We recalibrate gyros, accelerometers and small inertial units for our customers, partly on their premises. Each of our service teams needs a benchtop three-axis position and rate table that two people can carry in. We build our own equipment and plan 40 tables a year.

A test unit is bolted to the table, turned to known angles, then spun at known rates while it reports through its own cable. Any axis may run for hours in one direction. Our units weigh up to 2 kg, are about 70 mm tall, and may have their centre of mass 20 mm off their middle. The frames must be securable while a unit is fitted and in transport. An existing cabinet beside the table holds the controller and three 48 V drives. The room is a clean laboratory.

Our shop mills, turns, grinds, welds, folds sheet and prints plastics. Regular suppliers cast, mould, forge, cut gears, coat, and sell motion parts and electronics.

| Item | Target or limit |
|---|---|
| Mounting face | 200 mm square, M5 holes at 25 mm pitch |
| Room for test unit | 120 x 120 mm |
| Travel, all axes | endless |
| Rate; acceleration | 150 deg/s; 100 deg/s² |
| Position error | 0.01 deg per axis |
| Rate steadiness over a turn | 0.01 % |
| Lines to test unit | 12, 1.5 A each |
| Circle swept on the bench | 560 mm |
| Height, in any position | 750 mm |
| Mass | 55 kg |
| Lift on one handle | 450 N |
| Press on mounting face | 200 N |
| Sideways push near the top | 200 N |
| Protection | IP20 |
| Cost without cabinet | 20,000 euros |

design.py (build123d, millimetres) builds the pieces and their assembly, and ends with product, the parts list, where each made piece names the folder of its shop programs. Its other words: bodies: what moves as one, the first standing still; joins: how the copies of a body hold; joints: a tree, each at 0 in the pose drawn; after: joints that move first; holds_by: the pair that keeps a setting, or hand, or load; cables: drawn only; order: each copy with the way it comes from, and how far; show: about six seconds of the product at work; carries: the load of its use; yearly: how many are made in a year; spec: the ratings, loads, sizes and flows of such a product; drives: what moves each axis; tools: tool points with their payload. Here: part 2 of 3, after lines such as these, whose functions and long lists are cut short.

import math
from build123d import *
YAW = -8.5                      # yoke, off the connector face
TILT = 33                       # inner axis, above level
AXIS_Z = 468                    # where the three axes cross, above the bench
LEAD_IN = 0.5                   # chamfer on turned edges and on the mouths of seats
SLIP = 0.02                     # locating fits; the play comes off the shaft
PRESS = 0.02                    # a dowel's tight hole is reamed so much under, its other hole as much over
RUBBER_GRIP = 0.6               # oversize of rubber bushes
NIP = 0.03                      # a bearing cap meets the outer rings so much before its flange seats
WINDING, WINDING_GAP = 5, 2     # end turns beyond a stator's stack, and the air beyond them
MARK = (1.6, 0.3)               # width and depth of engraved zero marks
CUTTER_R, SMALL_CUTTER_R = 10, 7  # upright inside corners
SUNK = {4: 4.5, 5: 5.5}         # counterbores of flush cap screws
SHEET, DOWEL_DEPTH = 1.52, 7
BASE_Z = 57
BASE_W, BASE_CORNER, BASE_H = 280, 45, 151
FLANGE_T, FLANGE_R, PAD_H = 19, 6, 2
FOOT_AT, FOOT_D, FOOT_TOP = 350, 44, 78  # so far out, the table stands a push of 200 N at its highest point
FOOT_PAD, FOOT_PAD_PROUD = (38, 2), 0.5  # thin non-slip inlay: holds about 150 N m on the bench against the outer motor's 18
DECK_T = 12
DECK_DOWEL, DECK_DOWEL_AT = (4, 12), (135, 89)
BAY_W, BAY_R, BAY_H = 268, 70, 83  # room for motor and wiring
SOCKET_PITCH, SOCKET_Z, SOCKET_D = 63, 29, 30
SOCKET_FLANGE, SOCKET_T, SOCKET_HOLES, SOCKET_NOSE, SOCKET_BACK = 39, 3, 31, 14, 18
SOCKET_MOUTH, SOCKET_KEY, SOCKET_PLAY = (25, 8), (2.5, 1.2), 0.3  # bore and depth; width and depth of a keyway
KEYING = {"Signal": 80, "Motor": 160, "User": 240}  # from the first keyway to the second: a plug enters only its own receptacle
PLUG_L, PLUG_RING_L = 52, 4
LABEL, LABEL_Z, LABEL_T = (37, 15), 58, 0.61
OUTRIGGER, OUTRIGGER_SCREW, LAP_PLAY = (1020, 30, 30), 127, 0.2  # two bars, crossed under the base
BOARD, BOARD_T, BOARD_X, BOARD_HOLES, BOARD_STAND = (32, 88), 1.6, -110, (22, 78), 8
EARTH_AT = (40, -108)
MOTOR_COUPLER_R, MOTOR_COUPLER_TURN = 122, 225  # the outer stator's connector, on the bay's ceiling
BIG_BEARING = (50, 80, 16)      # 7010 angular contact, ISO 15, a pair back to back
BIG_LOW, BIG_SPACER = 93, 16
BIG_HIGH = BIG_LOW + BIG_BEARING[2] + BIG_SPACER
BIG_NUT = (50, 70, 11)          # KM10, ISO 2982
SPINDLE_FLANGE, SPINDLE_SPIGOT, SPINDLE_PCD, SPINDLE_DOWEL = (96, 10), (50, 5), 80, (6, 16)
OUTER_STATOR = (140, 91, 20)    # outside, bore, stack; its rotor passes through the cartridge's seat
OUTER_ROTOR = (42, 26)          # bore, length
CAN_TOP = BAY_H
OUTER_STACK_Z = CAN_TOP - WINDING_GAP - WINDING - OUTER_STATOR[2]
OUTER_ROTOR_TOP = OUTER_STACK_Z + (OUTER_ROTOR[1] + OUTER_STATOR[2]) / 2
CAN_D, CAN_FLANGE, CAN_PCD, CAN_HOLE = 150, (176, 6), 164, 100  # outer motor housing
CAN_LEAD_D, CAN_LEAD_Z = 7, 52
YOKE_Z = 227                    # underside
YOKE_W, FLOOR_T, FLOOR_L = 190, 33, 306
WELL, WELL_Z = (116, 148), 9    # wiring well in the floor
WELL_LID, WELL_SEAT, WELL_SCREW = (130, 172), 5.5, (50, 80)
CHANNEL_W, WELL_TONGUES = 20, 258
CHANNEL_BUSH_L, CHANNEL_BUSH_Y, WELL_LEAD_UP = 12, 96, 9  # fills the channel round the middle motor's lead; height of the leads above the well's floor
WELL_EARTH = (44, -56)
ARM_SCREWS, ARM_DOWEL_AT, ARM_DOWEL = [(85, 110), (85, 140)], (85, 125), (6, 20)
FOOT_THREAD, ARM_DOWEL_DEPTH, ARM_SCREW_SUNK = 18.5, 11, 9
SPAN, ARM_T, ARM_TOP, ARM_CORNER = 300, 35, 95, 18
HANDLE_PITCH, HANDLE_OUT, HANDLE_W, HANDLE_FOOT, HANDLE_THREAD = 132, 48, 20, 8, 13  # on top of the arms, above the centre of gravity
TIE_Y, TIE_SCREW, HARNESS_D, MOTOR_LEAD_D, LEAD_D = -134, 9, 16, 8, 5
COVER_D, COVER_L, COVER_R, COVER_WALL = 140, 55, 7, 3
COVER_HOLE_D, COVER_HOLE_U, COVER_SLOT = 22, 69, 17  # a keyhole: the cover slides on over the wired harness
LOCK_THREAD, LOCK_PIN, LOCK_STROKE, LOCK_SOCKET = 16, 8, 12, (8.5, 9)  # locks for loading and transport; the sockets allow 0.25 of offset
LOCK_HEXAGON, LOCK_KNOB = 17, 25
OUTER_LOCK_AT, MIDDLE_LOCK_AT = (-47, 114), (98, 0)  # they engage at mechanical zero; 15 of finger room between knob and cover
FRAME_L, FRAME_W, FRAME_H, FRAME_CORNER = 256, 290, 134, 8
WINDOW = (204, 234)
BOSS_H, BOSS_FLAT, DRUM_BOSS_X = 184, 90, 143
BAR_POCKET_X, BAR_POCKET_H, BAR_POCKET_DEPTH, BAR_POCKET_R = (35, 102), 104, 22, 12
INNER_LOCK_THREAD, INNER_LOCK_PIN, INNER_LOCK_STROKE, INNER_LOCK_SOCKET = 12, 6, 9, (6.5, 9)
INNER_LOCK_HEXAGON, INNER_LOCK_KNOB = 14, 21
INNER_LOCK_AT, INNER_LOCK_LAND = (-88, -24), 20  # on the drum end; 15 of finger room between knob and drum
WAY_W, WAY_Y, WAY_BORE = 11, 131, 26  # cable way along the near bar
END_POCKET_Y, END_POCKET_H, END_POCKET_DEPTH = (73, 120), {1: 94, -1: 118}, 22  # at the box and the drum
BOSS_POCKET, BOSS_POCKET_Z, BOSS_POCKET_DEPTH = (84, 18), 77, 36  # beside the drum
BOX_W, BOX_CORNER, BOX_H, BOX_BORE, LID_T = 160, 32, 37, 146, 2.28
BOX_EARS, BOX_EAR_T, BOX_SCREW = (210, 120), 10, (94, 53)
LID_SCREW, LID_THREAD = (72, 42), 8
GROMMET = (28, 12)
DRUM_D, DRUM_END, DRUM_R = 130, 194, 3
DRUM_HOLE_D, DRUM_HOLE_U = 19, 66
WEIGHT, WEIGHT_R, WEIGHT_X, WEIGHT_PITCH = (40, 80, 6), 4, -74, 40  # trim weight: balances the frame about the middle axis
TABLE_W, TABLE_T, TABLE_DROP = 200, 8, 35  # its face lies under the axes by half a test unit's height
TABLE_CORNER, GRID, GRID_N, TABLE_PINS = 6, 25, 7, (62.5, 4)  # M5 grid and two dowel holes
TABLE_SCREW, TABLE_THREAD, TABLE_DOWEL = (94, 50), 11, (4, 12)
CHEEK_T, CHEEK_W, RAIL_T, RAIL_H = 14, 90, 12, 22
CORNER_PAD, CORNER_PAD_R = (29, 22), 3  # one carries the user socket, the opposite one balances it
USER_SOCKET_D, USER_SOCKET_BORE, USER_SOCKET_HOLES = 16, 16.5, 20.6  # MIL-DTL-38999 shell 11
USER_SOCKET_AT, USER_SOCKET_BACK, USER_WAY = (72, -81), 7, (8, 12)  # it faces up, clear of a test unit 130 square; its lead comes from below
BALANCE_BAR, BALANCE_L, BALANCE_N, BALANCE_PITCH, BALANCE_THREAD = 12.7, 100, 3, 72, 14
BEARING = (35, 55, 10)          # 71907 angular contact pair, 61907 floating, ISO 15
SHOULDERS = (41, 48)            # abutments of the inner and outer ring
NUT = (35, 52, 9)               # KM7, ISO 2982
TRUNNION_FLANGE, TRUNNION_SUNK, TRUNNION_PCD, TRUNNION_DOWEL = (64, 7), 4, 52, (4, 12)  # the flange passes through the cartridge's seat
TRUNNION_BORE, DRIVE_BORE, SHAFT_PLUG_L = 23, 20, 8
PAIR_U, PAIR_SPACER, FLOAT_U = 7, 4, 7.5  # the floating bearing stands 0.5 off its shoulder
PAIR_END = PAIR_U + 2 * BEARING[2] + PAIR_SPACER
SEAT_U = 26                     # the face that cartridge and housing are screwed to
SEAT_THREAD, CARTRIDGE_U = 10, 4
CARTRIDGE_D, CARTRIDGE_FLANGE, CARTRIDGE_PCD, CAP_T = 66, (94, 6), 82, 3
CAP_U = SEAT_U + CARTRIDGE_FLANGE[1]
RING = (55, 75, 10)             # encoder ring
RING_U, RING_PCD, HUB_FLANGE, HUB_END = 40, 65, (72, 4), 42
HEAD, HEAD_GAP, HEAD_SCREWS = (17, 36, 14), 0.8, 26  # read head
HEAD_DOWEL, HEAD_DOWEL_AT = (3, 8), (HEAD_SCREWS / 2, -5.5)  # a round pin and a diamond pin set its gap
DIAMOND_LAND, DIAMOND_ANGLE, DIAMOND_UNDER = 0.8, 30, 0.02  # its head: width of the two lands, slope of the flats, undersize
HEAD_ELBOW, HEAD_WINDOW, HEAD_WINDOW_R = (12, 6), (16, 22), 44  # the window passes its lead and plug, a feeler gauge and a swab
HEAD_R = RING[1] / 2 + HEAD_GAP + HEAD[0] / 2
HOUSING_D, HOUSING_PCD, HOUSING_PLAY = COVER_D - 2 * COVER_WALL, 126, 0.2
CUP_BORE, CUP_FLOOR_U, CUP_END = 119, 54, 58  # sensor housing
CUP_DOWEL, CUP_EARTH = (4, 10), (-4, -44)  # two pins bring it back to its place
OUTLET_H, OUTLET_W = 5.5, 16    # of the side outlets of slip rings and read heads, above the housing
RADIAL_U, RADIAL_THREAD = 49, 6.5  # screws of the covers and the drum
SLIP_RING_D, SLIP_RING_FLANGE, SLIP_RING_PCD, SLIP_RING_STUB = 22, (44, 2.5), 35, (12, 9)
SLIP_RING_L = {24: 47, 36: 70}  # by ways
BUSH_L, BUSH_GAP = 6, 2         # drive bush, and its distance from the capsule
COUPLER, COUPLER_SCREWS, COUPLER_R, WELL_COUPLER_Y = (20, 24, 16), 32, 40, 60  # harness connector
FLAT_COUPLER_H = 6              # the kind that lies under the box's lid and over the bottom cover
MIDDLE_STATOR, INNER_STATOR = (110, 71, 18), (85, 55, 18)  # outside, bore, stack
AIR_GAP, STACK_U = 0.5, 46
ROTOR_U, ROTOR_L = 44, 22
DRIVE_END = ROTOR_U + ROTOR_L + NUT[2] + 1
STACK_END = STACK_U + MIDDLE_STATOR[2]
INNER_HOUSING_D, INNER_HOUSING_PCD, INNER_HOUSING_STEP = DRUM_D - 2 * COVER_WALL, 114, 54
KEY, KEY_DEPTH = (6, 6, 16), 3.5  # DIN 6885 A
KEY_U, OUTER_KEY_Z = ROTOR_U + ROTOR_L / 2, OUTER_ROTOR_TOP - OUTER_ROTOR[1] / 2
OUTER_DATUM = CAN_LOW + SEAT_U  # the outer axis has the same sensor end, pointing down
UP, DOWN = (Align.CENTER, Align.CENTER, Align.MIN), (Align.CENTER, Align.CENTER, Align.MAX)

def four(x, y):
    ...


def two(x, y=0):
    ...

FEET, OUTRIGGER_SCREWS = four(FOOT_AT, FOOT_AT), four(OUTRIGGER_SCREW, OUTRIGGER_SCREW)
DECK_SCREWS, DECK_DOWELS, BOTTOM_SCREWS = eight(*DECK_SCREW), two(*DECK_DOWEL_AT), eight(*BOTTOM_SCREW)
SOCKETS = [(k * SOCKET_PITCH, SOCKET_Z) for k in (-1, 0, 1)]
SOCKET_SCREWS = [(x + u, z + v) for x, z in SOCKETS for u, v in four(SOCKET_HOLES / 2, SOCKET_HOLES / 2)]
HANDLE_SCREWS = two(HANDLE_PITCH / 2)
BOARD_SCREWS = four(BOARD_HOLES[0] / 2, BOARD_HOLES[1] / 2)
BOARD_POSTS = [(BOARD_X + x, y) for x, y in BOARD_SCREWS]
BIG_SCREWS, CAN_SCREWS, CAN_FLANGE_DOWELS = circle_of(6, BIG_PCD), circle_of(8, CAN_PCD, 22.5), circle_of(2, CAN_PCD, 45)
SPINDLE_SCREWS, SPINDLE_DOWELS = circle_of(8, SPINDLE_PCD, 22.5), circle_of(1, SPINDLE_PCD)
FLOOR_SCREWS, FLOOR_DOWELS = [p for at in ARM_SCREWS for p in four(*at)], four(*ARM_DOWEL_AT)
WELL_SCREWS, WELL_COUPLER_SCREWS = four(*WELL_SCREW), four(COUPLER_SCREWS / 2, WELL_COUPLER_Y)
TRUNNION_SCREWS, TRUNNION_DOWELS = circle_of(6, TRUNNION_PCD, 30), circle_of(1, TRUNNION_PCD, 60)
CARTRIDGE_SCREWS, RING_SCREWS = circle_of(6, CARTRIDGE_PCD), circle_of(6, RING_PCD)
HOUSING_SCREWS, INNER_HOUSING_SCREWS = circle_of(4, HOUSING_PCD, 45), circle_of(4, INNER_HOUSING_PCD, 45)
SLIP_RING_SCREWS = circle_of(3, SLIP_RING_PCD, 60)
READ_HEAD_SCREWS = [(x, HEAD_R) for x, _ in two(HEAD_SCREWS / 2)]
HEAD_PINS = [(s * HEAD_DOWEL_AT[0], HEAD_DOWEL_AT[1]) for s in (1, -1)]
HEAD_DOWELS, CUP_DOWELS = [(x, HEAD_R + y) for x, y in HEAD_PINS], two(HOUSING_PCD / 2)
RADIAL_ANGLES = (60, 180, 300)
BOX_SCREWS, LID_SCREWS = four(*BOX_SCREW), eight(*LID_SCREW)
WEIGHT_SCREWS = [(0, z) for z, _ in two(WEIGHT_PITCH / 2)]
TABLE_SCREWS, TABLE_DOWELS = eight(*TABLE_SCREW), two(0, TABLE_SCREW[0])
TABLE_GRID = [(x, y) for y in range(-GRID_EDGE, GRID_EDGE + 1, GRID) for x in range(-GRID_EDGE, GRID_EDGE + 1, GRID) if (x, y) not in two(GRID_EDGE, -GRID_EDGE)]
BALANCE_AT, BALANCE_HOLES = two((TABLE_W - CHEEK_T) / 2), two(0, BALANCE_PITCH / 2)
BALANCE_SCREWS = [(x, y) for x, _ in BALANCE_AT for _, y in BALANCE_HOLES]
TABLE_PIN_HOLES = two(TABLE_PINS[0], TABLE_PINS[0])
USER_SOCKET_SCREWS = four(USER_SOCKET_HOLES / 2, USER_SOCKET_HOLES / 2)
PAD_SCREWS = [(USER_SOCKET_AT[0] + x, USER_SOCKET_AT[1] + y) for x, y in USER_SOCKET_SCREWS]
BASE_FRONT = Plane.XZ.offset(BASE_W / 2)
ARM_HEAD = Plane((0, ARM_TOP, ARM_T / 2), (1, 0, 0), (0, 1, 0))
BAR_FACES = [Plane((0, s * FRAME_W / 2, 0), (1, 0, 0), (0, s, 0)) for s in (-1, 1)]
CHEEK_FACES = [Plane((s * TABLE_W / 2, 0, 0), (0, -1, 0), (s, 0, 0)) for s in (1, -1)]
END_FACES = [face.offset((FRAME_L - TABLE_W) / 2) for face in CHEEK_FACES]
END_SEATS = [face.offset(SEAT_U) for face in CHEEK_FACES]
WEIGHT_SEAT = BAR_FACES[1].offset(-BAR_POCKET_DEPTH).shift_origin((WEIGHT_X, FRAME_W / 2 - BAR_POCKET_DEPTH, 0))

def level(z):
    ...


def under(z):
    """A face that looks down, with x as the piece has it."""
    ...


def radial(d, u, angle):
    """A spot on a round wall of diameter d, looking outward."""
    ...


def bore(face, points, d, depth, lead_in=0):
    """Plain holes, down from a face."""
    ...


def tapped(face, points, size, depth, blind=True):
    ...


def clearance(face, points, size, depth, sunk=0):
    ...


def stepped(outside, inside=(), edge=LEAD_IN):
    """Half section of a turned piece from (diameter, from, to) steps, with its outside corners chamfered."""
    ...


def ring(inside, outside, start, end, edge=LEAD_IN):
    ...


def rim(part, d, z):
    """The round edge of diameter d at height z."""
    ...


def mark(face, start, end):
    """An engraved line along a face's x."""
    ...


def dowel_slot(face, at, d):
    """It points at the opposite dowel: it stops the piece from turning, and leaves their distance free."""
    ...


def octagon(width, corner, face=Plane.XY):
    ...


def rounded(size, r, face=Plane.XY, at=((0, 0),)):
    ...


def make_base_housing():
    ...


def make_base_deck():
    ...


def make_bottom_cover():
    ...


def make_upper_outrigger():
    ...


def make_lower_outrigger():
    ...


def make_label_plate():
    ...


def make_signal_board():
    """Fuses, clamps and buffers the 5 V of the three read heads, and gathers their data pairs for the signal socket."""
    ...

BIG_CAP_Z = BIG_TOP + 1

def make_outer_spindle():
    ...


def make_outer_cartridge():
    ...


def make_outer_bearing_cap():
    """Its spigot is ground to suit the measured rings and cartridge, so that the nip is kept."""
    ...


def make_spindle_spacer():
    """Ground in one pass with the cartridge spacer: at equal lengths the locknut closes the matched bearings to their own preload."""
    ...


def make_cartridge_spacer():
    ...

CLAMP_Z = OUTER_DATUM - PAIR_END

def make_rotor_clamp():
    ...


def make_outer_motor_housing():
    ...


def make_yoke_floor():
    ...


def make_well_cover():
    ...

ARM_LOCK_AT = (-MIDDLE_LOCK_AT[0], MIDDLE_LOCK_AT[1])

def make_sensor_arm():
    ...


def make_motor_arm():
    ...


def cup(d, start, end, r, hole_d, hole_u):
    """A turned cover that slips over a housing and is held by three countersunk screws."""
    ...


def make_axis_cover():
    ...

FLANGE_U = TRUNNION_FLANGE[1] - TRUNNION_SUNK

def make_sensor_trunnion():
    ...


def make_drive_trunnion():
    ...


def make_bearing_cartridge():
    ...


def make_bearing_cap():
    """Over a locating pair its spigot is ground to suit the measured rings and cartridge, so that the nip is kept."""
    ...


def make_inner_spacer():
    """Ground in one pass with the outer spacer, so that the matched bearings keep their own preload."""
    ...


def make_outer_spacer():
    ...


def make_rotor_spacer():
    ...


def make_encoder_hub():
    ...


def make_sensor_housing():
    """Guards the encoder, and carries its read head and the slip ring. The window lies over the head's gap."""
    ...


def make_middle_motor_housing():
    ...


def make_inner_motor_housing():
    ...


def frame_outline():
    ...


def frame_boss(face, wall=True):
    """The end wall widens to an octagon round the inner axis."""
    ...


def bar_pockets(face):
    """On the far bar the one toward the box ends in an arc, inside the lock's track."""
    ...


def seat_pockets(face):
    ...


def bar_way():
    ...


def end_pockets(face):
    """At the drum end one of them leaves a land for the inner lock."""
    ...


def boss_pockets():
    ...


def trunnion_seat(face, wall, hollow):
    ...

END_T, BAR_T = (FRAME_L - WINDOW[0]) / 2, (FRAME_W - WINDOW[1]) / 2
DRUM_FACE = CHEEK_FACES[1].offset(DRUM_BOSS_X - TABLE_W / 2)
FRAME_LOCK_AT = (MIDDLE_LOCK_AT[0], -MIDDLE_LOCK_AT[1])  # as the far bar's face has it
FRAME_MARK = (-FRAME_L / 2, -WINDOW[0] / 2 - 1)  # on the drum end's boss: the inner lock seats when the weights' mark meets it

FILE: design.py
def make_middle_frame():
    box_end, drum_end = END_FACES
    with BuildPart() as frame:
        extrude(frame_outline(), FRAME_H / 2, both=True)
        extrude(rounded(WINDOW, CUTTER_R), FRAME_H, both=True, mode=Mode.SUBTRACT)
        for face in END_FACES:
            extrude(frame_boss(face), -END_T)
            extrude(end_pockets(face), -END_POCKET_DEPTH, mode=Mode.SUBTRACT)
            bore(face, [(WAY_Y, 0)], WAY_W, END_T + 4)
        extrude(frame_boss(drum_end, wall=False), DRUM_BOSS_X - FRAME_L / 2)
        extrude(boss_pockets(), -BOSS_POCKET_DEPTH, mode=Mode.SUBTRACT)
        for face in BAR_FACES:
            extrude(bar_pockets(face), -BAR_POCKET_DEPTH, mode=Mode.SUBTRACT)
            extrude(seat_pockets(face), -BAR_POCKET_DEPTH, mode=Mode.SUBTRACT)
            trunnion_seat(face, BAR_T, WAY_BORE)
        extrude(bar_way(), -BAR_POCKET_DEPTH, mode=Mode.SUBTRACT)
        bore(BAR_FACES[1], [FRAME_LOCK_AT], *LOCK_SOCKET, LEAD_IN)
        tapped(WEIGHT_SEAT, WEIGHT_SCREWS, 4, BAR_T - BAR_POCKET_DEPTH, blind=False)
        bore(box_end, [(0, 0)], HOUSING_D + HOUSING_PLAY, FRAME_L / 2 - END_SEATS[0].origin.X, LEAD_IN)
        bore(DRUM_FACE, [(0, 0)], INNER_HOUSING_D + HOUSING_PLAY, DRUM_BOSS_X + END_SEATS[1].origin.X, LEAD_IN)
        for seat, screws in zip(END_SEATS, (HOUSING_SCREWS, INNER_HOUSING_SCREWS)):
            bore(seat, [(0, 0)], CARTRIDGE_D, END_T, LEAD_IN)
            tapped(seat, CARTRIDGE_SCREWS + screws, 4, SEAT_THREAD)
        bore(END_SEATS[0], CUP_DOWELS, CUP_DOWEL[0] - PRESS, CUP_DOWEL[1] / 2)
        tapped(box_end, BOX_SCREWS, 5, 10)
        tapped(drum_end, [INNER_LOCK_AT], INNER_LOCK_THREAD, END_T, blind=False)
        extrude(mark(level(BOSS_H / 2), *FRAME_MARK), -MARK[1], mode=Mode.SUBTRACT)
    return frame.part


def box_foot():
    with BuildSketch() as foot:
        add(octagon(BOX_W, BOX_CORNER))
        RectangleRounded(*BOX_EARS, 4)
        fillet([v for v in foot.vertices() if abs(abs(v.Y) - BOX_EARS[1] / 2) < 0.01 and abs(v.X) < BOX_W / 2], CUTTER_R)
    return foot.sketch


def box_notch():
    with BuildSketch(level(BOX_H)) as notch:
        with Locations((BOX_W / 2, 0)):
            RectangleRounded(2 * GROMMET[0], GROMMET[0], SMALL_CUTTER_R)
    return notch.sketch


def make_encoder_box():
    with BuildPart() as box:
        extrude(box_foot(), BOX_EAR_T)
        extrude(octagon(BOX_W, BOX_CORNER), BOX_H)
        bore(level(BOX_H), [(0, 0)], BOX_BORE, BOX_H)
        extrude(box_notch(), -GROMMET[1], mode=Mode.SUBTRACT)
        clearance(level(BOX_EAR_T), BOX_SCREWS, 5, BOX_EAR_T, sunk=SUNK[5])
        tapped(level(BOX_H), LID_SCREWS, 4, LID_THREAD)
    return box.part


def make_box_lid():
    with BuildPart() as lid:
        extrude(octagon(BOX_W, BOX_CORNER), LID_T)
        clearance(level(LID_T), LID_SCREWS, 4, LID_T)
    return lid.part


def make_drive_drum():
    return cup(DRUM_D, DRUM_BOSS_X - TABLE_W / 2, DRUM_END - TABLE_W / 2, DRUM_R, DRUM_HOLE_D, DRUM_HOLE_U)


def make_trim_weight():
    with BuildPart() as weight:
        extrude(rounded(WEIGHT[:2], WEIGHT_R), WEIGHT[2])
        clearance(level(WEIGHT[2]), WEIGHT_SCREWS, 4, WEIGHT[2])
    return weight.part


# ================================================================ inner frame
INNER_WINDOW = (TABLE_W - 2 * CHEEK_T, TABLE_W - 2 * RAIL_T)
RAIL_TOP = RAIL_H - TABLE_DROP
BALANCE_MARK = (1 - BALANCE_BAR / 2, BALANCE_BAR / 2 - 1)


def cheek():
    side, edge = CHEEK_W / 2, INNER_WINDOW[1] / 2 - CUTTER_R
    with BuildSketch(Plane.YZ) as outline:
        half = [(edge, -TABLE_DROP), (edge, RAIL_TOP), (side, RAIL_TOP), (side, TABLE_DROP)]
        Polygon(*half, *[(-y, z) for y, z in reversed(half)], align=None)
        fillet([v for v in outline.vertices() if abs(abs(v.X) - side) < 0.01 and v.Y < 0], CUTTER_R)
    return outline.sketch


def inner_window():
    x, y = INNER_WINDOW[0] / 2, INNER_WINDOW[1] / 2
    with BuildSketch() as window:
        Rectangle(*INNER_WINDOW)
        with Locations(*two(x, -y)):
            RectangleRounded(2 * CORNER_PAD[0], 2 * CORNER_PAD[1], CORNER_PAD_R, mode=Mode.SUBTRACT)
        fillet([v for v in window.vertices() if abs(v.X) > x - 0.01 or abs(v.Y) > y - 0.01], CUTTER_R)
    return window.sketch


def user_way():
    """Under the socket's pad; the table closes it."""
    x, y = USER_SOCKET_AT
    with BuildSketch(level(-TABLE_DROP)) as way:
        SlotCenterPoint((x, y + CORNER_PAD[1] / 2), (x, y), USER_WAY[0])
    return way.sketch


def make_inner_frame():
    with BuildPart() as frame:
        extrude(octagon(TABLE_W, TABLE_CORNER, level(-TABLE_DROP)), RAIL_H)
        extrude(cheek(), TABLE_W / 2, both=True)
        extrude(inner_window(), TABLE_DROP, both=True, mode=Mode.SUBTRACT)
        for face in CHEEK_FACES:
            trunnion_seat(face, CHEEK_T, DRIVE_BORE)
        bore(CHEEK_FACES[1], [INNER_LOCK_AT], *INNER_LOCK_SOCKET, LEAD_IN)
        tapped(level(TABLE_DROP), BALANCE_SCREWS, 5, BALANCE_THREAD)
        bore(level(RAIL_TOP), [USER_SOCKET_AT], USER_SOCKET_BORE, RAIL_H)
        extrude(user_way(), USER_WAY[1], mode=Mode.SUBTRACT)
        tapped(level(RAIL_TOP), PAD_SCREWS, 3, 8)
        tapped(under(-TABLE_DROP), TABLE_SCREWS, 4, TABLE_THREAD)
        bore(under(-TABLE_DROP), TABLE_DOWELS, TABLE_DOWEL[0] - PRESS, DOWEL_DEPTH)
    return frame.part


def make_balance_weight():
    with BuildPart() as weight:
        Box(BALANCE_BAR, BALANCE_L, BALANCE_BAR, align=UP)
        clearance(level(BALANCE_BAR), BALANCE_HOLES, 5, BALANCE_BAR)
        extrude(mark(level(BALANCE_BAR), *BALANCE_MARK), -MARK[1], mode=Mode.SUBTRACT)
    return weight.part


def make_payload_table():
    """z = 0 is the face that the test unit is bolted to."""
    with BuildPart() as table:
        extrude(octagon(TABLE_W, TABLE_CORNER), -TABLE_T)
        tapped(Plane.XY, TABLE_GRID, 5, TABLE_T, blind=False)
        bore(Plane.XY, TABLE_PIN_HOLES, TABLE_PINS[1], TABLE_T)
        bore(Plane.XY, TABLE_DOWELS[:1], TABLE_DOWEL[0] + SLIP, TABLE_T)
        extrude(dowel_slot(Plane.XY, TABLE_DOWELS[1], TABLE_DOWEL[0]), -TABLE_T, mode=Mode.SUBTRACT)
        clearance(under(-TABLE_T), TABLE_SCREWS, 4, TABLE_T, sunk=SUNK[4])
    return table.part


# ================================================================ bought parts
def hexagon(across, face=Plane.XY):
    with BuildSketch(face) as outline:
        RegularPolygon(across / 2, 6, major_radius=False)
    return outline.sketch


def cap_screw(size, length):
    """ISO 4762."""
    head, key = {3: (5.5, 2.5), 4: (7, 3), 5: (8.5, 4), 6: (10, 5), 8: (13, 6)}[size]
    with BuildPart() as screw:
        revolve(stepped([(size, -length, 0), (head, 0, size)], edge=0), Axis.Z)
        chamfer(rim(screw, size, -length) + rim(screw, head, size), size / 10)
        extrude(hexagon(key, level(size)), -0.55 * size, mode=Mode.SUBTRACT)
    return screw.part


def button_screw(size, length):
    """ISO 7380."""
    head, high, key = {3: (5.7, 1.65, 2), 4: (7.6, 2.2, 2.5)}[size]
    with BuildPart() as screw:
        with BuildSketch(Plane.XZ):
            with BuildLine():
                Polyline((0.2 * head, high), (0, high), (0, -length), (0.4 * size, -length), (size / 2, 0.1 * size - length),
                         (size / 2, 0), (head / 2, 0), (head / 2, 0.15 * high))
                RadiusArc((head / 2, 0.15 * high), (0.2 * head, high), -0.6 * head)
            make_face()
        revolve(axis=Axis.Z)
        extrude(hexagon(key, level(high)), -0.6 * high, mode=Mode.SUBTRACT)
    return screw.part


def countersunk_screw(length):
    """ISO 10642 M3."""
    with BuildPart() as screw:
        Cylinder(1.5, length, align=DOWN)
        Cone(1.5, 3.36, 1.86, align=DOWN)
        extrude(hexagon(2), -1.3, mode=Mode.SUBTRACT)
    return screw.part


def dowel(d, length):
    """ISO 2338."""
    with BuildPart() as pin:
        revolve(stepped([(d, 0, length)], edge=0.4), Axis.Z)
    return pin.part


def make_diamond_pin():
    """Its head is the lower half; its shank is ground to m6, as a dowel is. It is pressed in with the lands along y, square to the line to the round pin."""
    d, length = HEAD_DOWEL
    r, slope = (d - DIAMOND_UNDER) / 2, math.tan(math.radians(DIAMOND_ANGLE))
    across = DIAMOND_LAND / 2 + math.sqrt(r ** 2 - DIAMOND_LAND ** 2 / 4) * slope
    with BuildPart() as pin:
        add(dowel(d, length))
        with BuildSketch():
            Circle(d)
            Polygon((across, 0), (0, across / slope), (-across, 0), (0, -across / slope), align=None, mode=Mode.SUBTRACT)
        extrude(amount=length / 2, mode=Mode.SUBTRACT)
        revolve(ring(2 * r, 2 * d, 0, length / 2, 0), Axis.Z, mode=Mode.SUBTRACT)
    return pin.part


def make_foot_nut():
    """ISO 4032 M8."""
    with BuildPart() as nut:
        extrude(hexagon(13), 6.8)
        revolve(ring(0, 15.1, 0, 6.8, 0.8), Axis.Z, mode=Mode.INTERSECT)
        Hole(4)
    return nut.part


WASHER_T = 1.6


def make_foot_washer():
    """ISO 7089 M8."""
    with BuildPart() as washer:
        revolve(ring(8.4, 16, 0, WASHER_T, 0), Axis.Z)
    return washer.part


def make_levelling_foot():
    with BuildPart() as foot:
        with BuildSketch(Plane.XZ):
            Polygon((0, FOOT_PAD_PROUD), (FOOT_D / 2, FOOT_PAD_PROUD), (FOOT_D / 2, 8), (13, 19), (7, 19), (7, 21), (4.5, 22), (4.5, 31), (4, 31),
                    (4, FOOT_TOP - 1), (3, FOOT_TOP), (0, FOOT_TOP), align=None)
        revolve(axis=Axis.Z)
        extrude(hexagon(12, level(31)), 7)
        bore(under(0), [(0, 0)], *FOOT_PAD)
    return foot.part


def make_foot_pad():
    with BuildPart() as pad:
        Cylinder(FOOT_PAD[0] / 2, FOOT_PAD[1], align=UP)
    return pad.part


def make_handle():
    """Its screws go in from above, outside the legs."""
    half = HANDLE_PITCH / 2
    outside = [(half + 9, 0), (half + 9, HANDLE_FOOT), (half - 7, HANDLE_FOOT), (half - 12, HANDLE_OUT)]
    inside = [(half - 18, HANDLE_OUT - 10), (half - 15, 0)]
    mirrored = lambda points: [(-x, z) for x, z in reversed(points)]
    with BuildPart() as handle:
        with BuildSketch(Plane.XZ):
            Polygon(*outside, *mirrored(outside), *mirrored(inside), *inside, align=None)
        extrude(amount=HANDLE_W / 2, both=True)
        clearance(level(HANDLE_FOOT), HANDLE_SCREWS, 6, HANDLE_FOOT)
    return handle.part


def socket_mouth(port, z, play=0):
    """The round of a receptacle's mouth or a plug's nose, with that port's two keys."""
    with BuildSketch(level(z)) as mouth:
        Circle((SOCKET_MOUTH[0] - play) / 2)
        for turn in (0, KEYING[port]):
            with PolarLocations(SOCKET_MOUTH[0] / 2, 1, 90 + turn):
                Rectangle(2 * SOCKET_KEY[1] - play, SOCKET_KEY[0] - play)
    return mouth.sketch


def receptacle(port):
    with BuildPart() as socket:
        extrude(rounded((SOCKET_FLANGE, SOCKET_FLANGE), 4), SOCKET_T)
        revolve(stepped([(SOCKET_D, -SOCKET_BACK, SOCKET_T + SOCKET_NOSE)]), Axis.Z)
        extrude(socket_mouth(port, SOCKET_T + SOCKET_NOSE), -SOCKET_MOUTH[1], mode=Mode.SUBTRACT)
        clearance(level(SOCKET_T), four(SOCKET_HOLES / 2, SOCKET_HOLES / 2), 3, SOCKET_T)
    return socket.part


PLUG_SEAT, MAINS_CABLE_D = 10, 16  # the plug screws 10 onto the receptacle's nose


def plug_for(port):
    with BuildPart() as plug:
        with BuildSketch(Plane.XZ):
            Polygon((0, PLUG_SEAT), (SOCKET_D / 2, PLUG_SEAT), (SOCKET_D / 2, 0), (17.5, 0), (18.5, 1), (18.5, 14), (17, 15.5), (17, 18), (18.5, 19.5),
                    (18.5, 29), (16, 33), (16, 41), (13, PLUG_L), (0, PLUG_L), align=None)
        revolve(axis=Axis.Z)
        extrude(socket_mouth(port, PLUG_SEAT, SOCKET_PLAY), 1 - SOCKET_MOUTH[1])
    return plug.part


def make_plug_ring():
    with BuildPart() as seal:
        revolve(ring(MAINS_CABLE_D + 1, 24, 0, PLUG_RING_L, 1), Axis.Z)
    return seal.part


def make_dust_cap():
    with BuildPart() as cap:
        revolve(stepped([(40, 0, 14), (8, 14, 15)], [(SOCKET_D, 0, PLUG_SEAT)], 0), Axis.Z)
        fillet(rim(cap, 40, 14), 2.5)
        extrude(rounded((6, 2), 0.5, level(14), [(0, -17)]), -2, mode=Mode.SUBTRACT)
    return cap.part


def bearing_ring(sizes, outer):
    d, big, width = sizes
    parting = d + (big - d) * 0.36
    with BuildPart() as race:
        revolve(ring(parting + 0.1, big, 0, width) if outer else ring(d, parting, 0, width), Axis.Z)
    return race.part


def locknut(thread, d, width):
    with BuildPart() as nut:
        revolve(ring(thread, d, 0, width, 0.8), Axis.Z)
        with PolarLocations(d / 2, 4):
            Box(4, 5, width, align=UP, mode=Mode.SUBTRACT)
    return nut.part


def make_wave_spring():
    """Presses the floating bearing's outer ring, and takes out its play."""
    with BuildPart() as spring:
        revolve(ring(SHOULDERS[1] + 1, BEARING[1] - 1, 0, PAIR_END - NIP - FLOAT_U - BEARING[2], 0), Axis.Z)
    return spring.part


def make_key():
    with BuildPart() as key:
        with BuildSketch():
            SlotOverall(KEY[2], KEY[0])
        extrude(amount=KEY[1])
    return key.part


def stator(d, hollow, stack, plug=True):
    """Bonded into its housing; z = 0 is one end of the stack, and the end windings stand beyond it."""
    with BuildPart() as iron:
        revolve(ring(hollow, d - 0.06, 0, stack), Axis.Z)
        revolve(ring(hollow + 3, d - 7, -WINDING, stack + WINDING, 1.5), Axis.Z)
        if plug:
            with Locations(((d + hollow) / 4 - 1, 0, stack + WINDING - 1)):
                Box((d - hollow) / 2 - 7, 14, 9, align=UP)
    return iron.part


def rotor(stator_sizes, hollow, length):
    with BuildPart() as magnets:
        revolve(ring(hollow + SLIP, stator_sizes[1] - 2 * AIR_GAP, 0, length), Axis.Z)
        Box(hollow / 2 + KEY[1] - KEY_DEPTH + 0.3, KEY[0] + SLIP, length, align=(Align.MIN, Align.CENTER, Align.MIN), mode=Mode.SUBTRACT)
    return magnets.part


RING_SUNK = 4


def make_encoder_ring():
    with BuildPart() as scale_ring:
        revolve(ring(*RING[:2], 0, RING[2]), Axis.Z)
        clearance(level(RING[2]), RING_SCREWS, 3, RING[2], sunk=RING_SUNK)
    return scale_ring.part


def make_read_head():
    """z = 0 is its mounting face. Its lead is moulded on and leaves along x, from an elbow in the housing's window; the plug is at the lead's far end."""
    with BuildPart() as head:
        extrude(rounded((HEAD[1], HEAD[0]), 3), -HEAD[2])
        extrude(rounded(HEAD_ELBOW, 2), CUP_END - CUP_FLOOR_U + OUTLET_H)
        fillet(head.edges().group_by(Axis.Z)[-1], 1)
        bore(Plane.XY, two(HEAD_SCREWS / 2), 3, 8)
        bore(Plane.XY, HEAD_PINS, HEAD_DOWEL[0] + SLIP, HEAD_DOWEL[1] / 2 + 1)
    return head.part


def slip_ring_body(ways):
    """z = 0 is under its flange; the capsule hangs in the shaft's bore, and its fixed leads leave sideways from the outlet on its back."""
    length = SLIP_RING_L[ways]
    with BuildPart() as capsule:
        revolve(stepped([(SLIP_RING_D, -length, 0), (SLIP_RING_FLANGE[0], 0, SLIP_RING_FLANGE[1])], [(SLIP_RING_STUB[0] + 0.1, -length, 10 - length)], 0.3), Axis.Z)
        extrude(rounded(((SLIP_RING_D + SLIP_RING_FLANGE[0]) / 2, OUTLET_W), 2, at=[((SLIP_RING_FLANGE[0] - SLIP_RING_D) / 4, 0)]), OUTLET_H)
        clearance(level(SLIP_RING_FLANGE[1]), SLIP_RING_SCREWS, 3, SLIP_RING_FLANGE[1])
    return capsule.part


def slip_ring_rotor():
    """z = 0 is the capsule's inner end."""
    with BuildPart() as stub:
        revolve(stepped([(SLIP_RING_STUB[0], -SLIP_RING_STUB[1], 9.9)], edge=0.3), Axis.Z)
    return stub.part


def make_drive_bush():
    """Rubber: it stops on a shoulder in the shaft, and turns the slip ring's rotor without loading the ring's bearings."""
    with BuildPart() as bush:
        revolve(ring(SLIP_RING_STUB[0] - RUBBER_GRIP, TRUNNION_BORE + RUBBER_GRIP, -BUSH_GAP - BUSH_L, -BUSH_GAP), Axis.Z)
    return bush.part


COUPLER_EAR = 2


def coupler(high):
    """A keyed plug in its socket; leads enter along x."""
    with BuildPart() as connector:
        extrude(rounded(COUPLER[:2], 2), high)
        extrude(rounded((8, COUPLER_SCREWS + 8), 3), COUPLER_EAR)
        clearance(level(COUPLER_EAR), two(0, COUPLER_SCREWS / 2), 3, COUPLER_EAR)
    return connector.part


USER_SOCKET_T = 2


def make_table_socket():
    with BuildPart() as socket:
        extrude(rounded((USER_SOCKET_HOLES + 5.6,) * 2, 2.8), USER_SOCKET_T)
        revolve(stepped([(USER_SOCKET_D, -USER_SOCKET_BACK, 10)], [(USER_SOCKET_D - 3, 4, 10)]), Axis.Z)
        clearance(level(USER_SOCKET_T), USER_SOCKET_SCREWS, 3, USER_SOCKET_T)
    return socket.part


def make_grommet():
    """Split rubber block for two leads; the lid squeezes it by a tenth into the box's notch."""
    with BuildPart() as block:
        with Locations(((BOX_W + BOX_BORE) / 4, 0, -GROMMET[1])):
            Box(6, GROMMET[0] + RUBBER_GRIP, GROMMET[1] + 2 * RUBBER_GRIP, align=UP)
        bore(Plane.YZ.offset(BOX_W / 2), [(y, -5) for y, _ in two(3)], LEAD_D, 10)
    return block.part


def cable_bush(lead_d, hole_d, length):
    """Split rubber, pushed in from the face at z = 0; the hole closes it on the lead."""
    with BuildPart() as bush:
        revolve(ring(lead_d, hole_d + RUBBER_GRIP, -length, 0, 0.3), Axis.Z)
    return bush.part


def make_channel_bush():
    """Split rubber block round the middle motor's lead; z = 0 is the channel's floor, and the well's cover closes it in."""
    with BuildPart() as block:
        Box(CHANNEL_W + RUBBER_GRIP, CHANNEL_BUSH_L, FLOOR_T - WELL_SEAT - WELL_Z, align=UP)
        bore(Plane.XZ.offset(CHANNEL_BUSH_L / 2), [(0, WELL_LEAD_UP)], MOTOR_LEAD_D, CHANNEL_BUSH_L)
    return block.part


def make_shaft_plug():
    """Rubber: it closes a drive trunnion's bore, so that no finger reaches through it; z = 0 is the trunnion's end."""
    with BuildPart() as plug:
        revolve(stepped([(DRIVE_BORE + RUBBER_GRIP, -SHAFT_PLUG_L, 0)], edge=0.3), Axis.Z)
    return plug.part


TIE_BASE, TIE_OFFSET = 2.5, 6


def cable_tie(d):
    """Screw-mount tie; the origin is under its screw."""
    loop = Plane((TIE_OFFSET, -TIE_SCREW, TIE_BASE + d / 2 + 0.5), (1, 0, 0), (0, 1, 0)).rotated((0, 0, -15))
    with BuildPart() as tie:
        extrude(rounded((9, TIE_SCREW + 8), 2, at=[(0, -TIE_SCREW / 2)]), TIE_BASE)
        extrude(rounded((10, 7), 1, at=[(TIE_OFFSET - 1, -TIE_SCREW)]), TIE_BASE)
        with BuildSketch(loop):
            Circle(d / 2 + 1.4)
            with Locations((d / 2 + 2, -2)):
                RectangleRounded(5, 5, 1)
            Circle(d / 2, mode=Mode.SUBTRACT)
        extrude(amount=1.8, both=True)
        clearance(level(TIE_BASE), [(0, 0)], 3, TIE_BASE)
    return tie.part


def lock_sleeve(size, pin_d, stroke, across, length):
    """Indexing plunger with a rest position; z = 0 is under its hexagon."""
    with BuildPart() as sleeve:
        extrude(hexagon(across), 8)
        Cylinder(size / 2, length, align=DOWN)
        revolve(stepped([(pin_d + 0.05, -length, 8), (pin_d + 2.6, -stroke - 3, 0)], edge=0), Axis.Z, mode=Mode.SUBTRACT)
    return sleeve.part


def lock_pin(pin_d, stroke, knob_d, reach):
    knob = 8 + stroke
    with BuildPart() as pin:
        revolve(stepped([(pin_d, -reach, knob), (pin_d + 2.5, -3, 0), (knob_d - 10, knob, knob + 6), (knob_d, knob + 6, knob + 14)]), Axis.Z)
    return pin.part


def make_standoff():
    with BuildPart() as post:
        extrude(hexagon(5.5), BOARD_STAND)
        Cylinder(1.5, 6, align=DOWN)
        bore(level(BOARD_STAND), [(0, 0)], 3, 6)
    return post.part


LUG_T = 0.8


def earth_lug(size):
    """DIN 46234; its screw earths the frame through a thread that is left bare."""
    with BuildPart() as lug:
        with BuildSketch():
            Circle(size)
            Rectangle(14, 4, align=(Align.MAX, Align.CENTER))
            Circle(size / 2 + 0.15, mode=Mode.SUBTRACT)
        extrude(amount=LUG_T)
        with Locations((-11, 0, 0)):
            Box(6, 4, 4, align=UP)
    return lug.part


# ================================================================ places
BASE = Pos(0, 0, BASE_Z)
YOKE = Rot(0, 0, YAW)
SPINDLE = YOKE * BASE
FLOOR = YOKE * Pos(0, 0, YOKE_Z)
FRAME = YOKE * Pos(0, 0, AXIS_Z) * Rot(0, -TILT, 0)
ARMS = [YOKE * Rot(0, 0, turn) * Plane((0, -SPAN / 2, AXIS_Z), (1, 0, 0), (0, -1, 0)).location for turn in (0, 180)]
# the fixed side of each axis end; x points the way that its leads leave
NEAR, FAR = (YOKE * Plane((0, s * FRAME_W / 2, AXIS_Z), (0, 0, -1), (0, s, 0)).location for s in (-1, 1))
BOX, DRUM = (FRAME * face.location for face in CHEEK_FACES)
UNDER = BASE * Plane((0, 0, OUTER_DATUM), (0, -1, 0), (0, 0, -1)).location
ENDS, SENSOR_ENDS, DRIVE_ENDS = [NEAR, FAR, BOX, DRUM], [NEAR, BOX, UNDER], [FAR, DRUM]
# and their turning side
NEAR_SHAFT, FAR_SHAFT = (FRAME * face.location for face in BAR_FACES)
SHAFTS, SENSOR_SHAFTS, DRIVE_SHAFTS = [NEAR_SHAFT, FAR_SHAFT, BOX, DRUM], [NEAR_SHAFT, BOX, YOKE * UNDER], [FAR_SHAFT, DRUM]
FLIP = Rot(180, 0, 0)
FRONT = BASE * BASE_FRONT.location
BOX_BASE = FRAME * END_FACES[0].location
BOARD_AT = BASE * Pos(BOARD_X, 0, BAY_H - BOARD_STAND) * FLIP
EARTH = BASE * Pos(*EARTH_AT, BAY_H) * FLIP
TABLE_SOCKET = FRAME * Pos(*USER_SOCKET_AT, RAIL_TOP)
BALANCE_LAYERS = [FRAME * Pos(0, 0, TABLE_DROP + k * BALANCE_BAR) for k in range(BALANCE_N)]
COUPLERS = [FLOOR * Pos(0, -WELL_COUPLER_Y, WELL_Z) * Rot(0, 0, 90), FLOOR * Pos(0, WELL_COUPLER_Y, WELL_Z) * Rot(0, 0, 90), NEAR * Pos(COUPLER_R, 0, CUP_END),
            BASE * Rot(0, 0, MOTOR_COUPLER_TURN) * Pos(MOTOR_COUPLER_R, 0, BAY_H) * Rot(0, 0, 90) * FLIP]
FLAT_COUPLERS = [end * Pos(COUPLER_R, 0, CUP_END) for end in (BOX, UNDER)]
LOCKS = [FLOOR * Pos(*OUTER_LOCK_AT, FLOOR_T), ARMS[1] * Pos(*ARM_LOCK_AT, ARM_T)]
INNER_LOCK = FRAME * END_FACES[1].location * Pos(*INNER_LOCK_AT)
TIES = [place * Pos(0, TIE_Y + TIE_SCREW, ARM_T) for place in ARMS]
HANDLES = [place * ARM_HEAD.location for place in ARMS]
OUTRIGGERS = [BASE * Pos(0, 0, -PAD_H) * Rot(0, 0, turn) for turn in (45, 135)]
CAN_WALL, DRUM_WALL = BASE * radial(CAN_D, CAN_LEAD_Z, -90).location, DRUM * radial(DRUM_D, DRUM_HOLE_U, 0).location
COVER_WALLS = [end * radial(COVER_D + 0.2, COVER_HOLE_U, 0).location for end in (NEAR, FAR)]
FRAME_EARTHS = [FLOOR * Pos(*WELL_EARTH, WELL_Z), BOX * Pos(*CUP_EARTH, CUP_END) * Rot(0, 0, -120)]
WAYS = (24, 24, 36)             # of the slip rings, in the order of the sensor ends
STUBS = [shaft * Pos(0, 0, CUP_END - SLIP_RING_L[ways]) for shaft, ways in zip(SENSOR_SHAFTS, WAYS)]
PLUG_Z = SOCKET_T + SOCKET_NOSE - PLUG_SEAT


def each(part, places, points=((0, 0),), z=0, turn=Location()):
    """A copy at every point of every place."""
    return [place * Pos(*point, z) * turn * part for place in places for point in points]


if __name__ == "__main__":
    m3x6, m3x8, m4x8, m4x16 = button_screw(3, 6), button_screw(3, 8), button_screw(4, 8), cap_screw(4, 16)
    m4x12, pin_4x12 = cap_screw(4, 12), dowel(*DECK_DOWEL)
    pair_at = [end * Pos(0, 0, u) for end in (NEAR, BOX) for u in (PAIR_U, PAIR_END - BEARING[2])]
    big_at = [BASE * Pos(0, 0, z) for z in (BIG_LOW, BIG_HIGH)]
    key_at = [shaft * radial(BEARING[0], KEY_U, 0).location for shaft in DRIVE_SHAFTS] + [SPINDLE * radial(OUTER_ROTOR[0], OUTER_KEY_Z, 0).location]
    radial_at = [end * radial(d, RADIAL_U, angle).location for end, d in ((NEAR, COVER_D), (FAR, COVER_D), (DRUM, DRUM_D)) for angle in RADIAL_ANGLES]
    assembly = Compound(children=[
        BASE * make_base_housing(),  # Base housing-1
        BASE * Pos(0, 0, BASE_H) * make_base_deck(),  # Base deck-1
        *each(pin_4x12, [BASE], DECK_DOWELS, BASE_H - DOWEL_DEPTH),  # Deck dowel
        *each(m4x16, [BASE], DECK_SCREWS, BASE_H + DECK_T - SUNK[4]),  # Deck screw
        BASE * Pos(0, 0, -SHEET) * make_bottom_cover(),  # Bottom cover-1
        *each(m4x8, [BASE], BOTTOM_SCREWS, -SHEET, FLIP),  # Bottom screw
        *each(make_levelling_foot(), [Location()], FEET),  # Levelling foot
        *each(make_foot_pad(), [Location()], FEET),  # Foot pad
        *each(make_foot_washer(), [BASE], FEET, -PAD_H),  # Foot washer
        *each(make_foot_nut(), [BASE], FEET, WASHER_T - PAD_H),  # Foot nut
        OUTRIGGERS[0] * make_upper_outrigger(),  # Upper outrigger-1
        OUTRIGGERS[1] * make_lower_outrigger(),  # Lower outrigger-1
        *each(cap_screw(8, 40), [BASE], OUTRIGGER_SCREWS, ARM_SCREW_SUNK - OUTRIGGER[2] - PAD_H, FLIP),  # Outrigger screw
        *each(make_handle(), HANDLES),  # Handle
        *each(cap_screw(6, 20), HANDLES, HANDLE_SCREWS, HANDLE_FOOT),  # Handle screw
        FRONT * Pos(*SOCKETS[0]) * receptacle("Signal"),  # Signal receptacle-1

        FRONT * Pos(*SOCKETS[1]) * receptacle("Motor"),  # Motor receptacle-1
        FRONT * Pos(*SOCKETS[2]) * receptacle("User"),  # User receptacle-1
        *each(m3x8, [FRONT], SOCKET_SCREWS, SOCKET_T),  # Receptacle screw
        FRONT * Pos(*SOCKETS[0], PLUG_Z) * plug_for("Signal"),  # Signal plug-1
        FRONT * Pos(*SOCKETS[1], PLUG_Z) * plug_for("Motor"),  # Motor plug-1
        FRONT * Pos(*SOCKETS[0], PLUG_Z + PLUG_L) * make_plug_ring(),  # Signal plug ring-1
        FRONT * Pos(*SOCKETS[1], PLUG_Z + PLUG_L) * make_plug_ring(),  # Motor plug ring-1
        *each(make_dust_cap(), [FRONT], SOCKETS[2:], PLUG_Z),  # Dust cap
        *each(make_label_plate(), [FRONT], [(x, LABEL_Z) for x, _ in SOCKETS]),  # Label plate
        *each(make_standoff(), [BASE], BOARD_POSTS, BAY_H, FLIP),  # Standoff
        BOARD_AT * make_signal_board(),  # Signal board-1
        *each(m3x6, [BOARD_AT], BOARD_SCREWS, BOARD_T),  # Board screw
        EARTH * earth_lug(4),  # Earth lug-1
        EARTH * Pos(0, 0, LUG_T) * m4x8,  # Earth screw-1

        BASE * make_outer_cartridge(),  # Outer cartridge-1
        *each(bearing_ring(BIG_BEARING, True), big_at),  # Spindle bearing outer ring
        *each(bearing_ring(BIG_BEARING, False), big_at),  # Spindle bearing inner ring
        BASE * Pos(0, 0, BIG_HIGH - BIG_SPACER) * make_cartridge_spacer(),  # Cartridge spacer-1
        BASE * Pos(0, 0, BIG_HIGH - BIG_SPACER) * make_spindle_spacer(),  # Spindle spacer-1
        BASE * make_outer_bearing_cap(),  # Outer bearing cap-1
        *each(cap_screw(5, 20), [BASE], BIG_SCREWS, BIG_CAP_Z + CAP_T),  # Outer cap screw
        SPINDLE * make_outer_spindle(),  # Outer spindle-1
        SPINDLE * Pos(0, 0, BIG_LOW - BIG_NUT[2]) * locknut(*BIG_NUT),  # Spindle locknut-1
        SPINDLE * Pos(0, 0, OUTER_ROTOR_TOP - OUTER_ROTOR[1]) * rotor(OUTER_STATOR, *OUTER_ROTOR),  # Outer rotor-1
        SPINDLE * Pos(0, 0, CLAMP_Z) * make_rotor_clamp(),  # Rotor clamp-1
        BASE * Pos(0, 0, OUTER_STACK_Z) * stator(*OUTER_STATOR, plug=False),  # Outer stator-1
        BASE * make_outer_motor_housing(),  # Outer motor housing-1
        *each(dowel(*CUP_DOWEL), [BASE], CAN_FLANGE_DOWELS, CAN_TOP - CUP_DOWEL[1] / 2),  # Outer motor dowel
        *each(cap_screw(5, 12), [BASE], CAN_SCREWS, CAN_TOP - CAN_FLANGE[1], FLIP),  # Outer motor screw
        CAN_WALL * cable_bush(LEAD_D, CAN_LEAD_D, 6),  # Outer motor grommet-1

        FLOOR * make_yoke_floor(),  # Yoke floor-1
        *each(dowel(*SPINDLE_DOWEL), [FLOOR], SPINDLE_DOWELS, -SPINDLE_FLANGE[1]),  # Spindle dowel
        *each(cap_screw(6, 16), [FLOOR], SPINDLE_SCREWS, WELL_Z),  # Spindle screw
        FLOOR * Pos(0, CHANNEL_BUSH_Y, WELL_Z) * make_channel_bush(),  # Channel bush-1
        FLOOR * Pos(0, 0, FLOOR_T - WELL_SEAT) * make_well_cover(),  # Well cover-1
        *each(m3x8, [FLOOR], WELL_SCREWS, FLOOR_T - WELL_SEAT + SHEET),  # Well screw
        ARMS[0] * make_sensor_arm(),  # Sensor arm-1
        ARMS[1] * make_motor_arm(),  # Motor arm-1
        *each(dowel(*ARM_DOWEL), [FLOOR], FLOOR_DOWELS, FLOOR_T - ARM_DOWEL_DEPTH),  # Arm dowel
        *each(cap_screw(8, 40), [FLOOR], FLOOR_SCREWS, ARM_SCREW_SUNK, FLIP),  # Arm screw
        *each(make_axis_cover(), [NEAR, FAR]),  # Axis cover
        COVER_WALLS[0] * cable_bush(HARNESS_D, COVER_HOLE_D, COVER_WALL),  # Harness grommet-1
        COVER_WALLS[1] * cable_bush(MOTOR_LEAD_D, COVER_HOLE_D, COVER_WALL),  # Motor lead grommet-1
        *each(countersunk_screw(8), radial_at, z=-0.09),  # Cover screw
        *each(coupler(COUPLER[2]), COUPLERS),  # Harness connector
        *each(coupler(FLAT_COUPLER_H), FLAT_COUPLERS),  # Flat connector
        *each(m3x6, COUPLERS + FLAT_COUPLERS, two(0, COUPLER_SCREWS / 2), COUPLER_EAR),  # Connector screw
        *each(earth_lug(3), FRAME_EARTHS),  # Frame earth lug
        *each(button_screw(3, 5), FRAME_EARTHS, z=LUG_T),  # Frame earth screw
        TIES[0] * cable_tie(HARNESS_D),  # Harness tie-1
        TIES[1] * cable_tie(MOTOR_LEAD_D),  # Motor lead tie-1
        *each(m3x8, TIES, z=TIE_BASE),  # Tie screw
        *each(lock_sleeve(LOCK_THREAD, LOCK_PIN, LOCK_STROKE, LOCK_HEXAGON, FLOOR_T), LOCKS),  # Lock sleeve
        *each(lock_pin(LOCK_PIN, LOCK_STROKE, LOCK_KNOB, ARM_T), LOCKS),  # Lock pin

        *each(make_sensor_trunnion(), SENSOR_SHAFTS[:2]),  # Sensor trunnion
        *each(make_drive_trunnion(), DRIVE_SHAFTS),  # Drive trunnion
        *each(pin_4x12, SHAFTS, TRUNNION_DOWELS, -TRUNNION_SUNK - TRUNNION_DOWEL[1] / 2),  # Trunnion dowel
        *each(m4x12, SHAFTS[:2], TRUNNION_SCREWS, FLANGE_U - SUNK[4]),  # Middle trunnion screw
        *each(m4x12, SHAFTS[2:], TRUNNION_SCREWS, FLANGE_U - SUNK[4]),  # Inner trunnion screw
        *each(make_bearing_cartridge(), ENDS),  # Bearing cartridge
        *each(make_bearing_cap(), ENDS),  # Bearing cap
        *each(m4x16, ENDS, CARTRIDGE_SCREWS, CAP_U + CAP_T),  # Cartridge screw
        *each(bearing_ring(BEARING, True), pair_at),  # Locating bearing outer ring
        *each(bearing_ring(BEARING, False), pair_at),  # Locating bearing inner ring
        *each(make_outer_spacer(), [NEAR, BOX], z=PAIR_U + BEARING[2]),  # Outer spacer
        *each(make_inner_spacer(), [NEAR, BOX], z=PAIR_U + BEARING[2]),  # Inner spacer
        *each(bearing_ring(BEARING, True), DRIVE_ENDS, z=FLOAT_U),  # Floating bearing outer ring
        *each(bearing_ring(BEARING, False), DRIVE_ENDS, z=FLOAT_U),  # Floating bearing inner ring
        *each(make_wave_spring(), DRIVE_ENDS, z=FLOAT_U + BEARING[2]),  # Wave spring
        *each(make_rotor_spacer(), DRIVE_SHAFTS, z=FLOAT_U + BEARING[2]),  # Rotor spacer
        *each(make_key(), key_at, z=-KEY_DEPTH),  # Key
        FAR_SHAFT * Pos(0, 0, ROTOR_U) * rotor(MIDDLE_STATOR, BEARING[0], ROTOR_L),  # Middle rotor-1
        DRUM * Pos(0, 0, ROTOR_U) * rotor(INNER_STATOR, BEARING[0], ROTOR_L),  # Inner rotor-1
        *each(locknut(*NUT), DRIVE_SHAFTS, z=ROTOR_U + ROTOR_L),  # Rotor locknut
        *each(make_shaft_plug(), DRIVE_SHAFTS, z=DRIVE_END),  # Shaft plug
        FAR * Pos(0, 0, STACK_U) * stator(*MIDDLE_STATOR),  # Middle stator-1
        DRUM * Pos(0, 0, STACK_U) * stator(*INNER_STATOR),  # Inner stator-1
        FAR * make_middle_motor_housing(),  # Middle motor housing-1
        DRUM * make_inner_motor_housing(),  # Inner motor housing-1
        *each(cap_screw(4, 45), [FAR], HOUSING_SCREWS, STACK_END),  # Middle motor screw
        *each(cap_screw(4, 35), [DRUM], INNER_HOUSING_SCREWS, INNER_HOUSING_STEP),  # Inner motor screw

        *each(make_encoder_hub(), SENSOR_SHAFTS),  # Encoder hub
        *each(locknut(*NUT), SENSOR_SHAFTS, z=HUB_END),  # Hub locknut
        *each(make_encoder_ring(), SENSOR_SHAFTS, z=RING_U),  # Encoder ring
        *each(cap_screw(3, 10), SENSOR_SHAFTS, RING_SCREWS, RING_U + RING[2] - RING_SUNK),  # Ring screw
        *each(make_sensor_housing(), SENSOR_ENDS),  # Sensor housing
        *each(cap_screw(4, 40), SENSOR_ENDS, HOUSING_SCREWS, CUP_END),  # Sensor housing screw
        *each(dowel(*CUP_DOWEL), SENSOR_ENDS, CUP_DOWELS, SEAT_U - CUP_DOWEL[1] / 2),  # Sensor housing dowel
        *each(dowel(*HEAD_DOWEL), SENSOR_ENDS, HEAD_DOWELS[:1], CUP_END - HEAD_DOWEL[1]),  # Read head dowel
        *each(make_diamond_pin(), SENSOR_ENDS, HEAD_DOWELS[1:], CUP_END - HEAD_DOWEL[1]),  # Read head diamond pin
        *each(make_read_head(), SENSOR_ENDS, [(0, HEAD_R)], CUP_FLOOR_U),  # Read head
        *each(button_screw(3, 10), SENSOR_ENDS, READ_HEAD_SCREWS, CUP_END),  # Read head screw
        NEAR * Pos(0, 0, CUP_END) * slip_ring_body(24),  # Middle slip ring-1
        BOX * Pos(0, 0, CUP_END) * slip_ring_body(24),  # Inner slip ring-1
        UNDER * Pos(0, 0, CUP_END) * slip_ring_body(36),  # Outer slip ring-1
        STUBS[0] * slip_ring_rotor(),  # Middle slip ring rotor-1
        STUBS[1] * slip_ring_rotor(),  # Inner slip ring rotor-1
        STUBS[2] * slip_ring_rotor(),  # Outer slip ring rotor-1
        *each(make_drive_bush(), STUBS),  # Drive bush
        *each(m3x6, SENSOR_ENDS, SLIP_RING_SCREWS, CUP_END + SLIP_RING_FLANGE[1]),  # Slip ring screw

        FRAME * make_middle_frame(),  # Middle frame-1
        BOX_BASE * make_encoder_box(),  # Encoder box-1
        *each(cap_screw(5, 12), [BOX_BASE], BOX_SCREWS, BOX_EAR_T - SUNK[5]),  # Box screw
        BOX_BASE * Pos(0, 0, BOX_H) * make_grommet(),  # Grommet-1
        BOX_BASE * Pos(0, 0, BOX_H) * make_box_lid(),  # Box lid-1
        *each(m4x8, [BOX_BASE], LID_SCREWS, BOX_H + LID_T),  # Lid screw
        DRUM * make_drive_drum(),  # Drive drum-1
        FRAME * END_FACES[1].location * Pos(WAY_Y, 0) * cable_bush(LEAD_D, WAY_W, 8),  # Way grommet-1
        DRUM_WALL * cable_bush(LEAD_D, DRUM_HOLE_D, 5),  # Drum grommet-1
        FRAME * WEIGHT_SEAT.location * make_trim_weight(),  # Trim weight-1
        *each(m4x12, [FRAME * WEIGHT_SEAT.location], WEIGHT_SCREWS, WEIGHT[2]),  # Weight screw
        INNER_LOCK * lock_sleeve(INNER_LOCK_THREAD, INNER_LOCK_PIN, INNER_LOCK_STROKE, INNER_LOCK_HEXAGON, END_T - 1),  # Inner lock sleeve-1
        INNER_LOCK * lock_pin(INNER_LOCK_PIN, INNER_LOCK_STROKE, INNER_LOCK_KNOB, END_T),  # Inner lock pin-1

        FRAME * make_inner_frame(),  # Inner frame-1
        FRAME * Pos(0, 0, -TABLE_DROP) * make_payload_table(),  # Payload table-1
        *each(pin_4x12, [FRAME], TABLE_DOWELS, DOWEL_DEPTH - TABLE_DOWEL[1] - TABLE_DROP),  # Table dowel
        *each(m4x12, [FRAME], TABLE_SCREWS, SUNK[4] - TABLE_DROP - TABLE_T, FLIP),  # Table screw
        TABLE_SOCKET * make_table_socket(),  # Table socket-1
        *each(m3x8, [TABLE_SOCKET], USER_SOCKET_SCREWS, USER_SOCKET_T),  # Table socket screw
        *each(make_balance_weight(), BALANCE_LAYERS, BALANCE_AT),  # Balance weight
        *each(cap_screw(5, 50), BALANCE_LAYERS[-1:], BALANCE_SCREWS, BALANCE_BAR),  # Balance screw
    ])


# ================================================================ product
def spot(place, *point):
    return list((place * Pos(*point)).position)


def way(place, *direction):
    return list((place * Pos(*direction)).position - place.position)


def copies(name, count, group=0):
    """The names of one group of a piece's copies: the first six screws, the second six, and so on."""
    return [f"{name}-{group * count + k + 1}" for k in range(count)]


def made(name, material="aluminium 6061-T6", finish="#383941 anodised", **more):
    return {name: {"folder": name.lower().replace(" ", "_"), "material": material, "finish": finish, **more}}


def bought(names, what, **more):
    return {name: {"bought": what, **more} for name in names.split(", ")}


def thread(male, d, pitch, start, end, at=((0, 0),)):
    return [{"male": male, "d": d, "pitch": pitch, "from": [*p, start], "to": [*p, end]} for p in at]


def put(names, place, *direction, travel=60):
    return {"put": [names] if isinstance(names, str) else names, "from": way(place, *(direction or (0, 0, 1))), "travel": travel}


def bearing(kind, number):
    return [f"{kind} bearing outer ring-{number}", f"{kind} bearing inner ring-{number}"]


def lead(d, body, *stations, finish="black rubber"):
    """A cable through (place, point, direction) stations of one body."""
    return {"d": d, "finish": finish, "through": [[body, spot(place, *point), way(place, *direction)] for place, point, direction in stations]}


STEEL = {"material": "steel", "finish": "steel"}
BLACK = {"finish": "blackened steel"}
BRIGHT = {"finish": "stainless steel"}
SHAFT_STEEL = {"material": "alloy steel 42CrMo4", "finish": "steel"}
C45 = {"material": "steel C45", "finish": "blackened steel"}
OUTER_MOTOR = "frameless torque motor 140 x 30, 48 V, 6 N m at 4 A, 18 N m peak, with thermistor"
MIDDLE_MOTOR = "frameless torque motor 110 x 28, 48 V, 3.5 N m at 3 A, 10 N m peak, with thermistor"
INNER_MOTOR = "frameless torque motor 85 x 28, 48 V, 1.4 N m at 1.8 A, 4 N m peak, with thermistor"
ENCODER = "absolute optical ring encoder 75 mm, 26 bit, BiSS-C, 5 V 0.25 A, read head with side lead and plug"
SLIP_RINGS = {"Middle": "capsule slip ring 22 x 47, side outlet, 24 ways: 4 of 5 A, 20 of 2 A", "Inner": "capsule slip ring 22 x 47, side outlet, 24 ways of 2 A",
              "Outer": "capsule slip ring 22 x 70, side outlet, 36 ways: 4 of 10 A, 3 of 5 A, 29 of 2 A"}
INSERTS = {"Signal": "19 ways of 5 A", "Motor": "19 ways of 13 A", "User": "12 ways of 5 A"}
PORTS = {port: f"M30x1.5 coupling, keys {turn} degrees apart, {INSERTS[port]}" for port, turn in KEYING.items()}
PLUGS = {port: f"circular plug, {PORTS[port]}, with cable seal" for port in ("Signal", "Motor")}
SPINDLE_BEARING = "angular contact ball bearing 7010 AC-2RZ P4, 50 x 80 x 16, non-contact seals, of a matched DB pair with 180 N preload"
LOCATING_BEARING = "angular contact ball bearing 71907 AC-2RZ P4, 35 x 55 x 10, non-contact seals, of a matched DB pair with 120 N preload"
FOOT = "levelling foot M8 x 40, pad 44, stainless, with bonded non-slip inlay"
BUSHES = {"Outer motor grommet": (LEAD_D, CAN_LEAD_D, "Outer motor housing-1"), "Harness grommet": (HARNESS_D, COVER_HOLE_D, "Axis cover-1"),
          "Motor lead grommet": (MOTOR_LEAD_D, COVER_HOLE_D, "Axis cover-2"), "Way grommet": (LEAD_D, WAY_W, "Middle frame-1"),
          "Drum grommet": (LEAD_D, DRUM_HOLE_D, "Drive drum-1")}
